**Background**

Wineries and hotels order promotional gifts from us and ask for something their guests will keep using. We want a waiter's corkscrew: a folding pocket tool with a worm, a lever that props on the bottle, a foil knife and a crown cap lifter. Users range from waiters to people who open one bottle a month. We expect to sell 200,000 a year.

**Goals**

- Draw corks 38 to 49 mm long. The tightest pulls with 400 N, and nothing may stay bent.
- Need no more than 120 N of hand force at the tail for that cork.
- Raise the cork at least 40 mm by leverage alone, starting flush with the bottle's mouth.
- Survive a crooked start, with 25 N sideways at the worm's point.
- Lift crown caps, which take up to 2.4 N m.
- Cut foil with at least 25 mm of edge, fully covered when folded.
- Keep every tool folded in a pocket, and where the user puts it in use.
- Have a grip that feels warm in the hand and recalls wine.

**Constraints**

- Bottles: wine mouths have an 18.5 mm bore and are 27 to 30 mm outside; crown caps sit on a 26 mm finish.
- Folded, it drops into our existing gift tin, whose recess is 120 x 35 x 16 mm.
- Mass: 80 g at most.
- Life: 1,000 bottles, with wine, water and washing by hand. Parts that touch cork or bottle must suit food contact.
- Cost: 2.00 euros at most, ex works, without the tin.

# The design

**What a tight cork does to the tool**

The handle is a lever. Its nose is propped on the bottle, the worm hangs a short way behind the nose, and the hand lifts the tail. With the worm's rivet 27.1 mm from the lever's rivet and the tail 103 mm from it, 400 N of cork takes 400 x 27.1/103 = 105 N of hand.

The prop carries the rest. With the tail low and the pull square to the handle, the hand takes about 83 N of the vertical load and the prop leans about 20 degrees, so it sees (400 - 83)/cos 20° = 340 N. I size the lever for that.

**One prop or two**

In use, the line between the two rivets swings from about 24 degrees one way to 48 the other. One prop therefore lifts 27.1 x (sin 24° + sin 48°) = 31 mm, short of 40. Reaching 40 mm takes an arm of 35 mm. Even with the handle stretched to the tin's 120 mm, which puts the tail 114 mm from the pivot, the hand force is then 400 x 34.8/114 = 122 N, over the limit.

So the lever gets two rests and a hinge between them. The rests lie 26 mm apart, less than the 31 mm that one prop can lift, so the second lift can take over before the first runs out. For the first, the lower lever swings aside; for the second, it is pressed straight.

**Folding everything into the tin**

The knife pivots at the tail and the worm under the front third. Both levers are U channels, 9.2 mm wide inside, and the front of the 8.6 mm coil folds into the lower one. The lever thus adds nothing to the folded height, which runs from the knife's back to the far end of the coil.

The handle is two flat plates with a 2 mm layer between them for the spring, the knife and the worm's shank. These three share one thickness and have 0.06 mm of side play.

The plates are 1.5 mm stainless steel 304, blanked from coil. Each has an area of about 1,390 mm². Plates of 2 mm would add 11 g and bring the tool to 84 g, over the limit. At 1.5 mm the pair sees about 95 MPa in bending behind the worm, where it is 12 mm deep: 105 N x 63 mm on 70 mm³. The plates are flat, so one blank serves both sides.

A plain lower edge would leave the folded worm's point bare, to prick a hand in the pocket. Each plate therefore has a lug under the tail, 1 mm clear of the point's swing. It reaches 2.8 mm further down than the point, and its corner is rounded for the fingers that lift there.

**One spring, two clicks**

Both the knife and the worm must stay put. Two separate springs would mean more pieces to make and fit, which the cost target argues against. One 420 blank along the spine carries two leaves instead. One presses on the knife's tang, the other on the worm's root.

The worm's root is a 5 mm square with cut corners, so it clicks shut and again nearly square to the handle. Its corner lifts the leaf 0.64 mm. It can swing to 130 degrees, so the worm stays upright as the handle rises. The knife's tang has flats for shut, half open and open.

The spring is blanked soft, drilled and reamed to 3.03 mm for its pins, then hardened to 50 HRC.

**The worm, from two wires**

The coil is 2.6 mm wire of 420 steel at 9 mm pitch, and the worm measures 63 mm from rivet to point. It is right-handed and screws in clockwise, as a left-handed one would go against most users' habit. A crooked start bends the wire most where it leaves the shank: 25 N x 47.3 mm on 1.73 mm³ gives about 685 MPa. At 50 HRC the steel yields at about 1,400.

The shank has to be flat, 5 x 2 mm, to turn between the plates. Forging it from the coil's wire would gather 29 mm of wire, or 11 diameters, which takes many blows. I weld flat wire to the round wire instead, harden the two as one, and grind the corners, the neck and the point. The neck runs out on a 4 mm radius, and two bends of 2.6 mm radius lead into the coil, so there is no notch or crease where the load is highest.

**Levers that stay where they are left**

Both levers are 1 mm 420 sheet, formed to a U in progressive dies and hardened to 50 HRC. The lower lever's ears decide this. Each steps inward 1.6 mm to sit inside the upper lever, so half the prop load bends it by up to 170 x 1.6 = 272 N mm. On a section 4 mm high and 1 mm thick that is about 410 MPa, and soft 304 would bend.

Drag from ears rubbing on plates alone would fade with wear. I put a bought wave washer at each of the four ears, DIN 137 in M3 and M2.5, in a 0.6 mm gap. The shoulders of the rivets fix that gap, so setting them can't crush the washers.

Hooks on the upper lever's walls go under a crown cap's skirt while the wall edges bear on its top.

**The knife**

The knife is 2 mm 420, blanked, hardened to 53 HRC and ground. Its edge is about 32 mm long, with 23 small serrations to catch the foil. Shut, the whole edge lies between the plates, while the back and the nail nick stand above the spine.

**Cork in the hand**

Cork is warm to touch and says wine at a glance. Wood would do the same, but each scale would have to be routed and sanded. Cork granules and binder, pressed hot in a shut mould, come out in their finished shape, and the cost target settles it. The scales are 4.5 mm thick; at 6 mm the tool would be 17.1 mm thick and miss the tin.

**Rivets and order of assembly**

Four equal cold-headed rivets hold the plates. Their 3 mm barrels space the plates and serve as pivots or spring pins. Two shoulder rivets carry the lever's joints. All are 304.

1. Stand the four handle rivets in one plate and lay on the spring.
2. Draw the leaves back in a jig, and seat the knife and worm.
3. Add the second plate and set the spigots on both sides.
4. Aside, put the lower lever into the upper, slip in the two small washers, and set the hinge rivet.
5. Place the large washers on the nose, slide the lever over them and set its rivet.
6. Glue on the scales, whose pockets cover all the handle's rivet heads but the worm's.

**Against the brief**

- **Tin:** met, at 109.3 x 30.3 x 14.1 mm.
- **Mass:** met, at 73 g.
- **Hand force:** met at the end of the tail, at 105 N with the arm level, and about 110 N if the hand lifts straight up with the tail low. Missed at the lug, where that straight lift takes about 126 N against 120: the lug's low corner must move about 5 mm toward the tail's end, and still cover the worm's point.
- **Lift:** met, at about 46 mm. With one turn of the worm showing, its rivet starts 31 mm above the mouth; the second lift ends with it at 57 + 20 = 77 mm. The worm then reaches 63 - 31 = 32 mm into the cork, which doesn't pierce a 38 mm one; the last 3 mm of a 49 mm one is left to the hand.
- **400 N without a set:** to be tested. I estimate 1,140 MPa where the wire enters the coil, against about 1,400. The first worms should be cycled at this load.
- **Crooked start:** met by calculation, at about 685 MPa where the wire starts. Even with a factor of 1.6 for the tight bends that follow, it stays under 1,100 MPa.
- **Crown caps:** to be tested at 2.4 N m, with the hooks' fit on a 26 mm finish.
- **Bottles:** missed: the rests, 6 and 7 mm deep, take wine lips 4.3 to 5.8 mm thick, but overhang the bore, as told below.
- **Knife:** met, with about 32 mm of edge, all covered when folded.
- **Tools staying put:** missed by the lower lever, which can fold under load; to be tested for the others. The knife has no lock; I estimate that 6 N at the nail nick closes it.
- **Life of 1,000 bottles:** to be tested. With both leaves on their corners at once the spring sees an estimated 1,260 MPa, so the first springs must be checked for set.
- **Wine, water and food contact:** to be tested. The metalwork is stainless steel throughout, but hardened 420 resists rust less well than 304, and the cork's binder and glue must stand washing.
- **Grip:** to be tested with users, who must judge the warmth and looks of the cork, and whether the lug's two bare edges, each 1.5 mm wide, hurt the fingers on a tight cork. The lug is 93 mm from the pivot, so lifting there takes 400 x 27.1/93 = 117 N with the arm level.
- **Cost:** not costed. One plate blank, one spring, four equal rivets, pressed scales and bought washers serve it. Pieces, hardening and assembly must be priced at 200,000 a year against the 2.00 euros before release.

One weak spot stays open. The lower lever's teeth are 7 mm long against as little as 4.3 mm of glass, so fully seated they overhang the bore by more than 2 mm and can touch the rising cork. The upper lever's, at 6 mm, overhang it by more than 1 mm. Both pairs must be shortened until they clear the cork, and their hold on the thickest lip tried.
Another can hurt someone and must change before release. The lower lever folds under load if it isn't pressed straight before the second lift, and can trap the fingers that hold it to the bottle, so its hinge must draw it straight for that lift. That need is missed. A spring at the hinge has to turn the lever against the drag of its two washers, let the bottle hold it aside for the first lift, and find room beside the worm's shank when folded. Its force and shape are still to be worked out, and the model doesn't have it yet.

design.py (build123d, millimetres) builds the pieces and their assembly, and ends with product, the parts list, where each made piece names the folder of its shop programs. Its other words: bodies: what moves as one, the first standing still; joins: how the copies of a body hold; joints: a tree, each at 0 in the pose drawn; stops: copies that meet at the end of a range; followers: pushed along until they touch; order: each copy with the way it comes from, and how far; show: about six seconds of the product at work; stands: false if it is held, hung or bolted down; set: formed after fitting; limbs: a latch, tab or flap that bends as part of its piece; yearly: how many are made in a year; spec: the ratings, loads, sizes and flows of such a product.

FILE: design.py
"""Double-hinged waiter's corkscrew with cork scales."""
from math import cos, radians, sin, tan

from build123d import *

# Pieces are drawn in XY, with Z across the handle. The handle's origin is the lever rivet; its tail lies toward -X.

# Degrees: each tool's direction when shut, how far it stands open, and how far it opens
WORM_SHUT, WORM_OPEN, WORM_FULL = 187.5, 67, 130
KNIFE_SHUT, KNIFE_OPEN, KNIFE_FULL = 20, 85, 170
LEVER_SHUT, LEVER_OPEN, LEVER_FULL = 1.2, 123.5, 161
HINGE_SHUT, HINGE_OPEN, HINGE_FULL = 1, 8, 53
TILT, HEIGHT = 6, 54.6

# Side plates
PLATE_T = 1.5
TOOL_T, SIDE_PLAY = 2, 0.06  # spring, knife and worm shank are all this thick, and run free between the plates
GAP = TOOL_T + SIDE_PLAY
FACE = GAP / 2 + PLATE_T
SPINE = [(6.2, 5.3), (-49, 20), (-100.6, 6.6)]
TAIL = (-103, 1.2)
BELLY = [(-96.6, -2.2), (-80, 4.5), (-69, 7.9), (-57, 9.4), (-44, 8.3), (-32, 6.5)]
LOBE, LOBE_R, LOBE_ROOT_R = (-32, -1.1), 3.5, 2.5
GUARD, GUARD_R = [(-91.6, -5), (-91.6, 2), (-99.5, -2)], 1.5  # a lug under the tail covers the folded worm's point, just outside its swing
NOSE = [(0, -5.6), (4.2, -3.6), (5.9, 0.8)]
WORM_AT = (-27, 2.7)
KNIFE_AT = (-96.5, 3.5)
SPRING_PINS = [(-55, 13), (-18, 11.3)]
HANDLE_RIVETS = [WORM_AT, KNIFE_AT, *SPRING_PINS]

# Scales
SCALE_T = 4.5
SCALE_TIP = [(-24, 5.9), (-17.5, 7.2), (-12.5, 10), (-10.4, 12.6), (-12.6, 13.9)]
CREST = [(-98.5, 2.3), (-75, 11.3), (-50, 14.5), (-25, 11.8), (-14.5, 11.8)]
CONTOURS = [(0, 0), (0.35, 0.06), (0.65, 0.17), (0.85, 0.35), (0.96, 0.54), (1, 0.72)]  # shares of thickness and of the way to the crest
POCKET_D, POCKET_DEEP = 4.5, 1.3  # over the rivet heads

# Worm: origin at its rivet, point toward +X
WIRE, COIL_R, PITCH, TURNS = 2.6, 3, 9, 4.37
SHANK_W, SHANK_L = 5, 13  # flat wire, upset-welded to the coil's wire instead of forged from it
NECK_END, NECK_R = 16, 4  # the shank runs out into the wire on this radius all round, so that no notch lies where the worm bends most
COIL_AT, COIL_PHASE = 22.2, 120
LEAD_R, LEAD_IN = WIRE, (1.5, 3.8)  # two round bends lead from the neck into the coil: their radius, and how far their corners lie from each
POINT_L, POINT_BASE, POINT_TIP, POINT_RATIO = 4.2, 1.7, 0.1, 1.4  # a short spear of four ground facets instead of a cone
POINT_IN = 1.1  # the tip leans in from the tangent, and ends level with the coil's outside
ROOT_FLAT, ROOT_CUT = SHANK_W / 2, 0.6  # a square root with cut corners: its flats click shut and square to the handle

# Knife: origin at its rivet, point toward +X
TANG, TANG_R, SHOULDER, SHOULDER_HIGH = 2.8, 0.6, 2.8, 6.7  # flats for shut, half open and open, and the open stop
BACK = [(24.5, 8.6), (29.5, 7.9), (34, 5.8), (43.9, -0.4)]
EDGE = [(10, 0.7), (22, 1.6), BACK[-1]]
KICK = [(8, -0.5), (6.5, -TANG)]
PLUNGE, FLAT_GRIND, BEVEL = (9.3, -2.5), 6, 35
TEETH, TOOTH_PITCH, GULLET_R, GULLET_DEEP = 23, 1.1, 0.75, 0.2
NICK_AT, NICK_ANGLE, NICK_SLOPE, NICK_DEEP, NICK_R = (26.4, 6.8), -9, 10, 0.55, 40

# Back spring, drawn free: each leaf reaches its preload into its shut tang
KNIFE_PRELOAD, WORM_PRELOAD, SLOT, TIP_PLAY = 0.8, 0.55, 1.2 * TOOL_T, 0.15
KNIFE_LEAN, WORM_LEAN = 1.8, 2  # degrees: the seats lean so that they lie flat on the tangs once the leaves are bent
PAD = (5.5, -3)  # the worm's seat runs on over its shank, which stops there with the point clear of the handle
SPRING_BELLY = [(-96.8, -1.6), (-80, 4.7), *BELLY[2:]]  # flush once the knife's leaf is bent
KNIFE_ARM = [(-82, 7.3), (-73, 10.7), (-64, 13.4)]
KNIFE_BAY = [(-54.5, 17), (-54.5, 22)]
WORM_ARM = [(-29, 7), (-38, 9.6), (-44, 11), (-49, 12.5)]
SLOT_TOP, PAD_T, SPRING_R = 11.8, 1.5, 0.4
LEAVES = {"knife": ((-59.5, 12), (-100, -5), (-59.5, 16), 2.7),  # where each leaf bends, two corners of its room, and its greatest turn
          "worm": ((-46, 10.1), (-46, 3), (-22.5, 11.7), 3.9)}

# Wave washers, whose drag holds each lever where it is left: bore, outside; drawn flat in the gap where they press
LEVER_WASHER, HINGE_WASHER, WASHER_T, WASHER_GAP = (3.2, 7), (2.7, 6), 0.5, 0.6

# Upper lever: origin at the lever rivet
SHEET, WIDTH, CORNER = 1, 11.2, 0.5
BEND_R = 1.5 * SHEET  # as tight as the steel bends
WEB = 6.7
UPPER_SPAN, RELIEF_W = (-35.5, -4.5), 1.2  # the back starts behind a round relief at each ear
EAR_R, DISH_D, DISH_RIM = 5.6, 5.6, 5
DISH_AT = FACE + WASHER_GAP
DISH = WIDTH / 2 - SHEET - DISH_AT
HOOK = [(4.1, 4.8), (0, 8.2), (-5, 10.1), (-9.5, 10.3), (-11.7, 8.1)]  # takes a crown cap on a 26 mm finish
THROAT = [(-6.8, 3.8), (-11.5, -0.2)]
FIRST_REST = [(-22, 2.8), (-32.1, 7.7), (-31, 1.7)]  # the rests suit a wine bottle's mouth, bore 18.5, 27 to 30 outside
HINGE_AT, HINGE_R = (-34.2, -1.3), 3

# Lower lever: origin at the hinge
LOW_WEB = 5
SECOND_REST = [(-14, 3.6), (-24.4, 7.9), (-22.7, 0.9)]
WALL_END, TOE_ROOT, TOE, LOWER_START = (-30.4, -1.8), -31.4, -33.4, -4.6
STEP, STEP_ANGLE, NECK = SHEET + WASHER_GAP, 40, 2.7
RELIEF_END = -7  # a slit frees each stepped ear from the back
HEEL_AT, HEEL_L = 4.5, 3  # the ears' turned-in heels bear inside the upper lever's back and stop the hinge straight
HEEL = [(4.5, -3.3), (6.8, -4.5), (8, -4.5), (8, -1.6), (5, -1.6)]

# Shoulder rivets: barrel, spigot, head across, head high, crown, edge radius. The shoulders fix the play and the washers' height
HANDLE_RIVET = (3, 2.2, 4, 1.1, 0.7, 0.3)
LEVER_RIVET = (3, 2.2, 4.4, 1.2, 0.1, 0.7)
HINGE_RIVET = (2.5, 1.8, 3.7, 1, 0.6, 0.3)
HANDLE_GRIP, LEVER_GRIP, HINGE_GRIP = 2 * FACE, 2 * (DISH_AT + SHEET), WIDTH
RUNNING, SNUG, REAMED = 0.1, 0.05, 0.03  # play in a pivot's hole, round a spigot, and where the spring sits on its pins
TANG_HOLE, PIN_HOLE, PLATE_HOLE = HANDLE_RIVET[0] + RUNNING, HANDLE_RIVET[0] + REAMED, HANDLE_RIVET[1] + SNUG
LEVER_HOLES, HINGE_HOLES = ((sizes[0] + RUNNING, sizes[1] + SNUG) for sizes in (LEVER_RIVET, HINGE_RIVET))  # front, back
NOSE_HOLE = 3.4  # the spring stands clear of the lever rivet


def turned(at, angle, *points):
    """The points, turned about the origin and moved to at."""
    return [(Pos(at) * Rot(0, 0, angle) * Pos(p)).position for p in points]


def corners(sketch, *points):
    return [sketch.vertices().sort_by_distance(p)[0] for p in points]


def handle_outline(belly, root_r):
    with BuildSketch() as outline:
        with BuildLine():
            ThreePointArc(*SPINE)
            ThreePointArc(SPINE[-1], TAIL, belly[0])
            Spline(*belly)
            Polyline(belly[-1], LOBE, NOSE[0])
            ThreePointArc(*NOSE)
            Line(NOSE[-1], SPINE[0])
        make_face()
        fillet(corners(outline, LOBE), LOBE_R)
        fillet(corners(outline, belly[-1]), root_r)
        fillet(corners(outline, SPINE[0]), PLATE_T / 2)
    return outline.sketch


def plate_blank():
    with BuildSketch() as blank:
        add(handle_outline(BELLY, LOBE_ROOT_R))
        Polygon(*GUARD, align=None)
        fillet(corners(blank, GUARD[0]), GUARD_R)
        Circle(LEVER_HOLES[0] / 2, mode=Mode.SUBTRACT)
        with Locations(*HANDLE_RIVETS):
            Circle(PLATE_HOLE / 2, mode=Mode.SUBTRACT)
    return blank.sketch


def make_side_plate():
    with BuildPart() as plate:
        extrude(plate_blank(), PLATE_T / 2, both=True)
    return plate.part


def spring_blank():
    """A bar along the spine with two tapered leaves: one under the knife's tang, one over the worm's root."""
    tip = TIP_PLAY - SHOULDER
    seat = [(x, KNIFE_PRELOAD - TANG - x * tan(radians(KNIFE_LEAN))) for x in (tip, KICK[-1][0] + 1)]
    knife_seat = turned(KNIFE_AT, KNIFE_SHUT, (tip, -8), *seat)
    pad = [(x, WORM_PRELOAD - ROOT_FLAT) for x in PAD]
    worm_pad = turned(WORM_AT, WORM_SHUT - WORM_LEAN, *pad, (PAD[1], -ROOT_FLAT - PAD_T))
    worm_stop = turned(WORM_AT, WORM_SHUT + WORM_FULL, (6, ROOT_FLAT), (SHANK_L, ROOT_FLAT))
    slot_end = (worm_stop[0].X, SLOT_TOP)
    with BuildSketch() as blank:
        add(handle_outline(SPRING_BELLY, TOOL_T))
        with BuildLine():
            Polyline(KNIFE_ARM[-1], *KNIFE_BAY, (-110, 22), (-110, -8), *knife_seat)
            Spline(knife_seat[-1], *KNIFE_ARM)
        make_face(mode=Mode.SUBTRACT)
        with BuildLine():
            arm = Spline(*WORM_ARM)
            turn = JernArc(arm @ 1, arm % 1, SLOT / 2, -180)
            Polyline(turn @ 1, slot_end, *worm_stop, (-45, -8), (-45, 3), *worm_pad, WORM_ARM[0])
        make_face(mode=Mode.SUBTRACT)
        fillet(corners(blank, KNIFE_BAY[0], slot_end), TOOL_T)
        fillet(corners(blank, KNIFE_BAY[1], knife_seat[1], *worm_pad), SPRING_R)
    return blank.sketch


def make_back_spring():
    with BuildPart() as spring:
        extrude(spring_blank(), TOOL_T / 2, both=True)
        Hole(NOSE_HOLE / 2)
        with Locations(*SPRING_PINS):
            Hole(PIN_HOLE / 2)
    return spring.part


def make_front_scale():
    """Lofted through contours that close in from the outline toward the crest."""
    spine, crest, count = ThreePointArc(SCALE_TIP[-1], *SPINE[1:]), Spline(*CREST), 120
    belly = Spline(*BELLY, *SCALE_TIP, tangents=[Vector(BELLY[1]) - BELLY[0], spine % 0])
    outline = Wire([spine, ThreePointArc(SPINE[-1], TAIL, BELLY[0]), belly])
    rim = [outline @ (k / count) for k in range(count)]
    inward = [crest.closest_points(p)[0] - p for p in rim]
    rings = [[p + v * way + (0, 0, SCALE_T * high) for p, v in zip(rim, inward)] for high, way in CONTOURS]
    with BuildPart() as cork:
        loft([Face(Wire(Edge.make_spline(ring, periodic=True, parameters=list(range(count + 1))))) for ring in rings])
        with Locations(KNIFE_AT, *SPRING_PINS):
            Cylinder(POCKET_D / 2, 2 * POCKET_DEEP, mode=Mode.SUBTRACT)
    return cork.part


def make_back_scale():
    return mirror(make_front_scale(), Plane.XY)


def knife_blank():
    corner = (-TANG * tan(radians(KNIFE_OPEN / 2)), -TANG)
    tang = [corner, *turned((0, 0), -KNIFE_OPEN, corner)]
    shoulder = turned((0, 0), -KNIFE_FULL, (-SHOULDER, -TANG), (-SHOULDER, -SHOULDER_HIGH))
    with BuildSketch() as blank:
        with BuildLine():
            Polyline(KICK[-1], *tang, *shoulder, BACK[0])
            ThreePointArc(*BACK[:3])
            Line(*BACK[2:])
            ThreePointArc(*EDGE)
            ThreePointArc(EDGE[0], *KICK)
        make_face()
        fillet(corners(blank, *tang), TANG_R)
        fillet(corners(blank, BACK[-1], shoulder[1], KICK[-1]), 0.3)
    return blank.sketch


def cutting_edge():
    """Where the bevel starts: as low as the ground back face lies, so that it leaves no land."""
    return Pos(0, 0, (PLUNGE[1] - EDGE[1][1]) * tan(radians(FLAT_GRIND))) * ThreePointArc(*EDGE).edge()


def gullets():
    """The axis of each serration, as a plane whose Z runs up the bevel."""
    edge, a = cutting_edge(), radians(BEVEL)
    lift = Vector(0, -sin(a), cos(a)) * (GULLET_R - GULLET_DEEP)
    return [Plane(edge @ ((k + 1) * TOOTH_PITCH / edge.length) + lift, z_dir=(0, cos(a), sin(a))) for k in range(TEETH)]


def nail_nick():
    floor = Pos(*NICK_AT, TOOL_T / 2 - NICK_DEEP) * Rot(0, 0, NICK_ANGLE) * Rot(90 - NICK_SLOPE, 0, 0)
    with BuildPart() as nick:
        with BuildSketch(Plane(floor)):
            Circle(NICK_R, align=(Align.CENTER, Align.MIN))
        extrude(amount=4)
    return nick.part


def make_knife():
    flat = Pos(PLUNGE) * Edge.make_line((0, 0), (BACK[-1][0], 0))
    with BuildPart() as knife:
        extrude(knife_blank(), TOOL_T / 2, both=True)
        Hole(TANG_HOLE / 2)
        for path, angle, side in ((flat, FLAT_GRIND, 1), (flat, FLAT_GRIND, -1), (cutting_edge(), BEVEL, 1)):
            slope = tan(radians(angle))
            with BuildSketch(Plane(path @ 0, x_dir=Vector(0, 0, 1).cross(path % 0), z_dir=side * (path % 0))):
                Polygon((-1, -slope), (TOOL_T / slope, TOOL_T), (-1, TOOL_T), align=None)
            sweep(path=path, mode=Mode.SUBTRACT)
        with Locations(*gullets()):
            Cylinder(GULLET_R, 5, mode=Mode.SUBTRACT)
        add(nail_nick(), mode=Mode.SUBTRACT)
    return knife.part


def coil_line():
    """The centre line of the coil, which is right-handed and screws in clockwise."""
    return Rot(-COIL_PHASE, 0, 0) * Helix(PITCH, PITCH * TURNS, COIL_R, (COIL_AT, 0, 0), (1, 0, 0)).edge()


def coil_end():
    """Z runs on along the wire, X points away from the worm's axis."""
    end = coil_line() @ 1
    return Plane(end, x_dir=(0, end.Y, end.Z), z_dir=coil_line() % 1)


def make_worm():
    coil = coil_line()
    lead = FilletPolyline((NECK_END, 0, 0), (NECK_END + LEAD_IN[0], 0, 0), coil @ 0 - LEAD_IN[1] * (coil % 0), coil @ 0, radius=LEAD_R).wire()
    with BuildPart() as point:
        for at, half in (((0, 0, 0), POINT_BASE), ((-POINT_IN, 0, POINT_L), POINT_TIP)):
            with BuildSketch(Pos(at)):
                Polygon((POINT_RATIO * half, 0), (0, half), (-POINT_RATIO * half, 0), (0, -half))
        loft()
        Cylinder(WIRE / 2, 2 * POINT_L, mode=Mode.INTERSECT)
    with BuildPart() as worm:
        with BuildSketch() as shank:
            with Locations((-ROOT_FLAT, 0)):
                Rectangle(ROOT_FLAT + NECK_END, SHANK_W, align=(Align.MIN, Align.CENTER))
            chamfer(shank.vertices().group_by(Axis.X)[0], ROOT_CUT)
            Circle(TANG_HOLE / 2, mode=Mode.SUBTRACT)
        extrude(amount=WIRE, both=True)
        with BuildSketch(Plane.XZ):  # the flats
            with BuildLine():
                ramp = JernArc((SHANK_L, TOOL_T / 2), (1, 0), NECK_R, 45)
                Polyline(ramp @ 1, (NECK_END, SHANK_W), (-SHANK_W, SHANK_W), (-SHANK_W, TOOL_T / 2), ramp @ 0)
            make_face()
            mirror(about=Plane.XZ)
        extrude(amount=SHANK_W, both=True, mode=Mode.SUBTRACT)
        with BuildSketch():  # the neck
            with BuildLine():
                neck = JernArc((NECK_END, WIRE / 2), (-1, 0), NECK_R, -60)
                Polyline(neck @ 1, (NECK_END, SHANK_W), neck @ 0)
            make_face()
        revolve(axis=Axis.X, mode=Mode.SUBTRACT)
        for path in (lead, coil):
            with BuildSketch(Plane(path @ 0, z_dir=path % 0)):
                Circle(WIRE / 2)
            sweep(path=path, is_frenet=path is coil)
        add(coil_end() * point.part)
    return worm.part


def channel(web, start, end):
    """A lever's back with its two bends."""
    with BuildPart() as back:
        with BuildSketch(Plane.YZ.offset(start)):
            RectangleRounded(2 * web, WIDTH, BEND_R + SHEET)
            offset(amount=-SHEET, mode=Mode.SUBTRACT)
            split(bisect_by=Plane.YZ.offset(BEND_R + SHEET - web), keep=Keep.BOTTOM)
        extrude(amount=end - start)
    return back.part


def upper_wall():
    foot, (start, end) = BEND_R + SHEET - WEB, UPPER_SPAN
    with BuildSketch() as wall:
        with BuildLine():
            Spline((EAR_R, 0), *HOOK, tangents=[(0, 1), (-0.4, -1)])
            ThreePointArc(HOOK[-1], *THROAT)
            ThreePointArc(THROAT[-1], *FIRST_REST[:2])
            Polyline(*FIRST_REST[1:], (HINGE_AT[0], FIRST_REST[-1][1]), (start, foot), (0, foot), (EAR_R, 0))
        make_face()
        fillet(corners(wall, HOOK[-1], *FIRST_REST[1:]), CORNER)
        Circle(EAR_R)
        with Locations(HINGE_AT):
            Circle(HINGE_R)
        with Locations((end + RELIEF_W / 2, foot)):
            Circle(RELIEF_W / 2, mode=Mode.SUBTRACT)
    return wall.sketch


def make_upper_lever():
    floor, wall = DISH_AT + SHEET / 2, (WIDTH - SHEET) / 2
    with BuildPart() as lever:
        extrude(Pos(0, 0, WIDTH / 2) * upper_wall(), SHEET, dir=(0, 0, -1))
        Hole(DISH_RIM)
        with BuildSketch(Plane.XZ):
            with BuildLine():
                FilletPolyline((0, floor), (DISH_D / 2, floor), (DISH_D / 2 + DISH, wall), (DISH_RIM, wall), radius=BEND_R)
            trace(line_width=SHEET)
        revolve()
        mirror(about=Plane.XY)
        add(channel(WEB, *UPPER_SPAN))
        for at, holes in (((0, 0), LEVER_HOLES), (HINGE_AT, HINGE_HOLES)):
            for d, side in zip(holes, (1, -1)):
                with BuildSketch(Pos(at)):
                    Circle(d / 2)
                extrude(amount=side * WIDTH, mode=Mode.SUBTRACT)
    return lever.part


def lower_wall():
    foot = BEND_R + SHEET - LOW_WEB
    relief = [(RELIEF_END, foot), (RELIEF_END, foot + RELIEF_W), (0, foot + RELIEF_W)]
    with BuildSketch() as wall:
        with BuildLine():
            ThreePointArc((RELIEF_END, NECK), *SECOND_REST[:2])
            Polyline(*SECOND_REST[1:], WALL_END, (WALL_END[0], foot), *relief, *HEEL, (0, NECK), (RELIEF_END, NECK))
        make_face()
        fillet(corners(wall, *SECOND_REST[1:], WALL_END, relief[1]), CORNER)
        Circle(HINGE_R)
        fillet([v for v in wall.vertices() if v.Y < -SHEET and abs(v.X) < HINGE_R] + corners(wall, HEEL[-1]), CORNER)
    return wall.sketch


def toe():
    """The rounded end of the lower lever's back, which hangs outside the bottle's lip."""
    half = WIDTH / 2 - SHEET - BEND_R
    with BuildSketch() as end:
        with BuildLine():
            Polyline((TOE_ROOT, half), (WALL_END[0], half + SHEET), (WALL_END[0], -half - SHEET), (TOE_ROOT, -half))
            ThreePointArc((TOE_ROOT, -half), (TOE, 0), (TOE_ROOT, half))
        make_face()
    return end.sketch


def make_lower_lever():
    mid, a = BEND_R + SHEET / 2, radians(STEP_ANGLE)
    wall = WIDTH / 2 - SHEET / 2
    ear = wall - STEP
    step = -HINGE_R - mid * tan(a / 2)
    heel = (HEEL_AT + HEEL_L * cos(a), ear - HEEL_L * sin(a))
    with BuildPart() as lever:
        with BuildSketch(Plane.XZ):
            with BuildLine():
                FilletPolyline((TOE, wall), (step - STEP / tan(a), wall), (step, ear), (HEEL_AT, ear), heel, radius=mid)
            trace(line_width=SHEET)
        extrude(amount=2 * WEB, both=True)
        extrude(lower_wall(), WIDTH, both=True, mode=Mode.INTERSECT)
        Hole(HINGE_HOLES[0] / 2)
        mirror(about=Plane.XY)
        add(channel(LOW_WEB, WALL_END[0], LOWER_START))
        add(channel(LOW_WEB, TOE, WALL_END[0]) & extrude(Plane.XZ * toe(), LOW_WEB, both=True, mode=Mode.PRIVATE))
    return lever.part


def rivet(sizes, grip, barrel):
    """A shoulder rivet about Z, as set, with its grip centred. barrel: from and to along Z."""
    d, spigot, across, high, crown, edge = sizes
    top, rim = (0, grip / 2 + high), (across / 2, grip / 2 + high - crown)
    with BuildPart() as pin:
        with BuildSketch(Plane.XZ) as half:
            with BuildLine():
                Polyline(top, (0, 0), (spigot / 2, 0), (spigot / 2, grip / 2), (across / 2, grip / 2), rim)
                TangentArc(top, rim, tangent=(1, 0))
            make_face()
            fillet(corners(half, rim), edge)
        revolve()
        mirror(about=Plane.XY)
        with BuildSketch(Plane.XY.offset(barrel[0])):
            Circle(d / 2)
        extrude(amount=barrel[1] - barrel[0])
    return pin.part


def make_handle_rivet():
    """The barrel spaces the plates; both ends are set."""
    return rivet(HANDLE_RIVET, HANDLE_GRIP, (-GAP / 2, GAP / 2))


def make_lever_rivet():
    """The barrel runs from the head to the inside of the back ear."""
    return rivet(LEVER_RIVET, LEVER_GRIP, (SHEET - LEVER_GRIP / 2, LEVER_GRIP / 2))


def make_hinge_rivet():
    """One pin through all four ears, set from outside."""
    return rivet(HINGE_RIVET, HINGE_GRIP, (SHEET - HINGE_GRIP / 2, HINGE_GRIP / 2))


def wave_washer(bore, outside):
    with BuildPart() as washer:
        Cylinder(outside / 2, WASHER_T, align=(Align.CENTER, Align.CENTER, Align.MIN))
        Hole(bore / 2)
    return washer.part


def make_lever_washer():
    return wave_washer(*LEVER_WASHER)


def make_hinge_washer():
    return wave_washer(*HINGE_WASHER)


HANDLE = Pos(0, 0, HEIGHT) * Rot(90, 0, 0) * Rot(0, 0, -TILT)
WORM = HANDLE * Pos(WORM_AT) * Rot(0, 0, WORM_SHUT + WORM_OPEN)

KNIFE = HANDLE * Pos(KNIFE_AT) * Rot(0, 0, KNIFE_SHUT + KNIFE_OPEN)
UPPER = HANDLE * Rot(0, 0, LEVER_OPEN)
LOWER = UPPER * Pos(HINGE_AT) * Rot(0, 0, HINGE_OPEN)

if __name__ == "__main__":
    side_plate, handle_rivet = make_side_plate(), make_handle_rivet()
    lever_washer, hinge_washer = make_lever_washer(), make_hinge_washer()
    assembly = Compound(children=[
        *[HANDLE * Pos(0, 0, side * (GAP + PLATE_T) / 2) * side_plate for side in (1, -1)],  # Side plate
        HANDLE * make_back_spring(),  # Back spring-1
        HANDLE * Pos(0, 0, FACE) * make_front_scale(),  # Front scale-1
        HANDLE * Pos(0, 0, -FACE) * make_back_scale(),  # Back scale-1
        *[HANDLE * Pos(at) * handle_rivet for at in HANDLE_RIVETS],  # Handle rivet
        HANDLE * make_lever_rivet(),  # Lever rivet-1
        KNIFE * make_knife(),  # Knife-1
        WORM * make_worm(),  # Worm-1
        UPPER * make_upper_lever(),  # Upper lever-1
        LOWER * make_lower_lever(),  # Lower lever-1
        LOWER * make_hinge_rivet(),  # Hinge rivet-1
        *[LOWER * Rot(flip, 0, 0) * Pos(0, 0, WIDTH / 2 - SHEET - WASHER_T) * hinge_washer for flip in (0, 180)],  # Hinge washer
        *[HANDLE * Rot(flip, 0, 0) * Pos(0, 0, FACE) * lever_washer for flip in (0, 180)],  # Lever washer
    ])

STEEL, BLADE_STEEL, SATIN = "stainless steel 304", "stainless steel 420", "stainless steel"
FRONT, BEHIND = [0, -1, 0], [0, 1, 0]
DRAWN = {"knife": KNIFE_OPEN, "worm": WORM_OPEN, "lever": LEVER_OPEN, "step": HINGE_OPEN}


def opened(**angles):
    """Joint values for angles that are counted from shut."""
    return {name: angle - DRAWN[name] for name, angle in angles.items()}


def hinge(name, on, moves, place, ends, holds_by, **more):
    return {"name": name, "type": "hinge", "on": on, "moves": moves, "at": place.position, "axis": FRONT,
            "range": [end - DRAWN[name] for end in ends], "holds_by": holds_by, **more}


def stop(name, angle, *between):
    return {"joint": name, "at": angle - DRAWN[name], "between": between}


product = {
    "name": "Double-hinged waiter's corkscrew",
    "yearly": 200000,
    "pieces": {
        "Side plate": {"folder": "side_plate", "material": STEEL, "finish": SATIN},
        "Back spring": {"folder": "back_spring", "material": BLADE_STEEL, "finish": SATIN},
        "Front scale": {"folder": "front_scale", "material": "foam", "finish": "cork"},
        "Back scale": {"folder": "back_scale", "material": "foam", "finish": "cork"},
        "Knife": {"folder": "knife", "material": BLADE_STEEL, "finish": SATIN},
        "Worm": {"folder": "worm", "material": BLADE_STEEL, "finish": "polished stainless steel"},
        "Upper lever": {"folder": "upper_lever", "material": BLADE_STEEL, "finish": SATIN},
        "Lower lever": {"folder": "lower_lever", "material": BLADE_STEEL, "finish": SATIN},
        "Handle rivet": {"folder": "handle_rivet", "material": STEEL, "finish": SATIN, "set": True},
        "Lever rivet": {"folder": "lever_rivet", "material": STEEL, "finish": SATIN, "set": True},
        "Hinge rivet": {"folder": "hinge_rivet", "material": STEEL, "finish": SATIN, "set": True},
        "Lever washer": {"bought": "DIN137 M3", "finish": SATIN},
        "Hinge washer": {"bought": "DIN137 M2.5", "finish": SATIN},
    },
    "bodies": {
        "handle": ["Side plate-1", "Side plate-2", "Back spring-1"],
        "knife": ["Knife-1"],
        "worm": ["Worm-1"],
        "upper lever": ["Upper lever-1", "Lever rivet-1", "Hinge rivet-1", "Hinge washer-1", "Hinge washer-2"],
        "lower lever": ["Lower lever-1"],
    },
    "joins": [
        *[[f"Handle rivet-{k}", f"Side plate-{side}", "stake"] for k in (1, 2, 3, 4) for side in (1, 2)],
        ["Lever rivet-1", "Upper lever-1", "stake"],
        ["Hinge rivet-1", "Upper lever-1", "stake"],
        ["Front scale-1", "Side plate-1", "glue"],
        ["Back scale-1", "Side plate-2", "glue"],
    ],
    "joints": [
        hinge("knife", "handle", "knife", KNIFE, (0, KNIFE_FULL), ["knife leaf", "Knife-1"]),
        hinge("worm", "handle", "worm", WORM, (0, WORM_FULL), ["worm leaf", "Worm-1"]),
        hinge("lever", "handle", "upper lever", UPPER, (LEVER_SHUT, LEVER_FULL), ["Lever washer-1", "Upper lever-1"], after=opened(worm=0, step=HINGE_SHUT)),
        hinge("step", "upper lever", "lower lever", LOWER, (HINGE_SHUT, HINGE_FULL), ["Hinge washer-1", "Lower lever-1"]),
    ],
    "stops": [
        stop("knife", 0, "Knife-1", "knife leaf"),  # the kick lands on the leaf
        stop("knife", KNIFE_FULL, "Knife-1", "knife leaf"),  # the shoulder meets the leaf's end
        stop("worm", 0, "Worm-1", "worm leaf"),  # the shank lands on the leaf
        stop("worm", WORM_FULL, "Worm-1", "Back spring-1"),
        stop("lever", LEVER_SHUT, "Hinge rivet-1", "Worm-1"),  # the pin lands on the shank
        stop("lever", LEVER_FULL, "Upper lever-1", "Side plate-1"),
        stop("step", HINGE_SHUT, "Lower lever-1", "Upper lever-1"),
        stop("step", HINGE_FULL, "Lower lever-1", "Upper lever-1"),
    ],
    "limbs": [{"name": f"{tool} leaf", "of": "Back spring-1", "box": [[*low, -TOOL_T], [*high, TOOL_T]], "at": (HANDLE * Pos(root)).position,
               "axis": FRONT, "range": [0, turn]} for tool, (root, low, high, turn) in LEAVES.items()],
    "followers": [{"joint": f"{tool} leaf", "between": [f"{tool} leaf", f"{tool.title()}-1"], "toward": -1} for tool in LEAVES],
    "order": [
        {"put": ["Side plate-1"]},
        {"put": [f"Handle rivet-{k}" for k in (1, 2, 3, 4)], "from": BEHIND, "travel": 10},
        {"put": ["Back spring-1"], "from": BEHIND, "travel": 10},
        {"put": ["Knife-1", "Worm-1"], "from": BEHIND, "travel": 10},  # a jig draws the leaves back meanwhile
        {"put": ["Side plate-2"], "from": BEHIND, "travel": 10},
        {"group": "lever", "steps": [
            {"put": ["Upper lever-1"]},
            {"put": ["Lower lever-1"], "from": [0.5, 0, -0.87], "travel": 20},
            {"put": ["Hinge washer-1", "Hinge washer-2"], "from": [-1, 0, -0.5], "travel": 15},
            {"put": ["Hinge rivet-1"], "from": FRONT, "travel": 20}]},
        {"put": ["Lever washer-1"], "from": FRONT, "travel": 10},
        {"put": ["Lever washer-2"], "from": BEHIND, "travel": 10},
        {"put": ["@lever"], "from": [1, 0, 0], "travel": 30},
        {"put": ["Lever rivet-1"], "from": FRONT, "travel": 15},
        {"put": ["Front scale-1"], "from": FRONT, "travel": 10},
        {"put": ["Back scale-1"], "from": BEHIND, "travel": 10},
    ],
    "show": [
        {"move": opened(knife=KNIFE_FULL), "seconds": 0.6},  # knife out, for the foil
        {"move": opened(knife=0, worm=90), "seconds": 0.8},  # worm square, to screw in
        {"move": opened(worm=52, lever=43, step=32), "seconds": 0.7},  # first rest on the rim
        {"move": opened(worm=108, lever=102), "seconds": 0.9},  # first lift
        {"move": opened(worm=53, lever=47, step=HINGE_SHUT), "seconds": 0.7},  # second rest on the rim
        {"move": opened(worm=125, lever=125), "seconds": 1},  # second lift
        {"move": opened(worm=0), "seconds": 0.6},
        {"move": opened(lever=LEVER_SHUT), "seconds": 0.8},  # folded
    ],
    "stands": False,
    "spec": {"grams": 73, "loads": [
        {"on": "Worm-1", "newtons": 400, "way": WORM.x_axis.direction},  # a tight cork
        {"on": "Worm-1", "newtons": 25, "way": BEHIND, "at": (WORM * coil_end().location).position},  # a crooked start
        {"on": "Lower lever-1", "newtons": 340, "way": UPPER.x_axis.direction, "at": (LOWER * Pos(SECOND_REST[-1])).position},  # the bottle's rim
        {"on": "Upper lever-1", "newtons": 75, "way": -UPPER.y_axis.direction, "at": (UPPER * Pos(FIRST_REST[1])).position}]},  # a crown cap, 2.4 N m
}
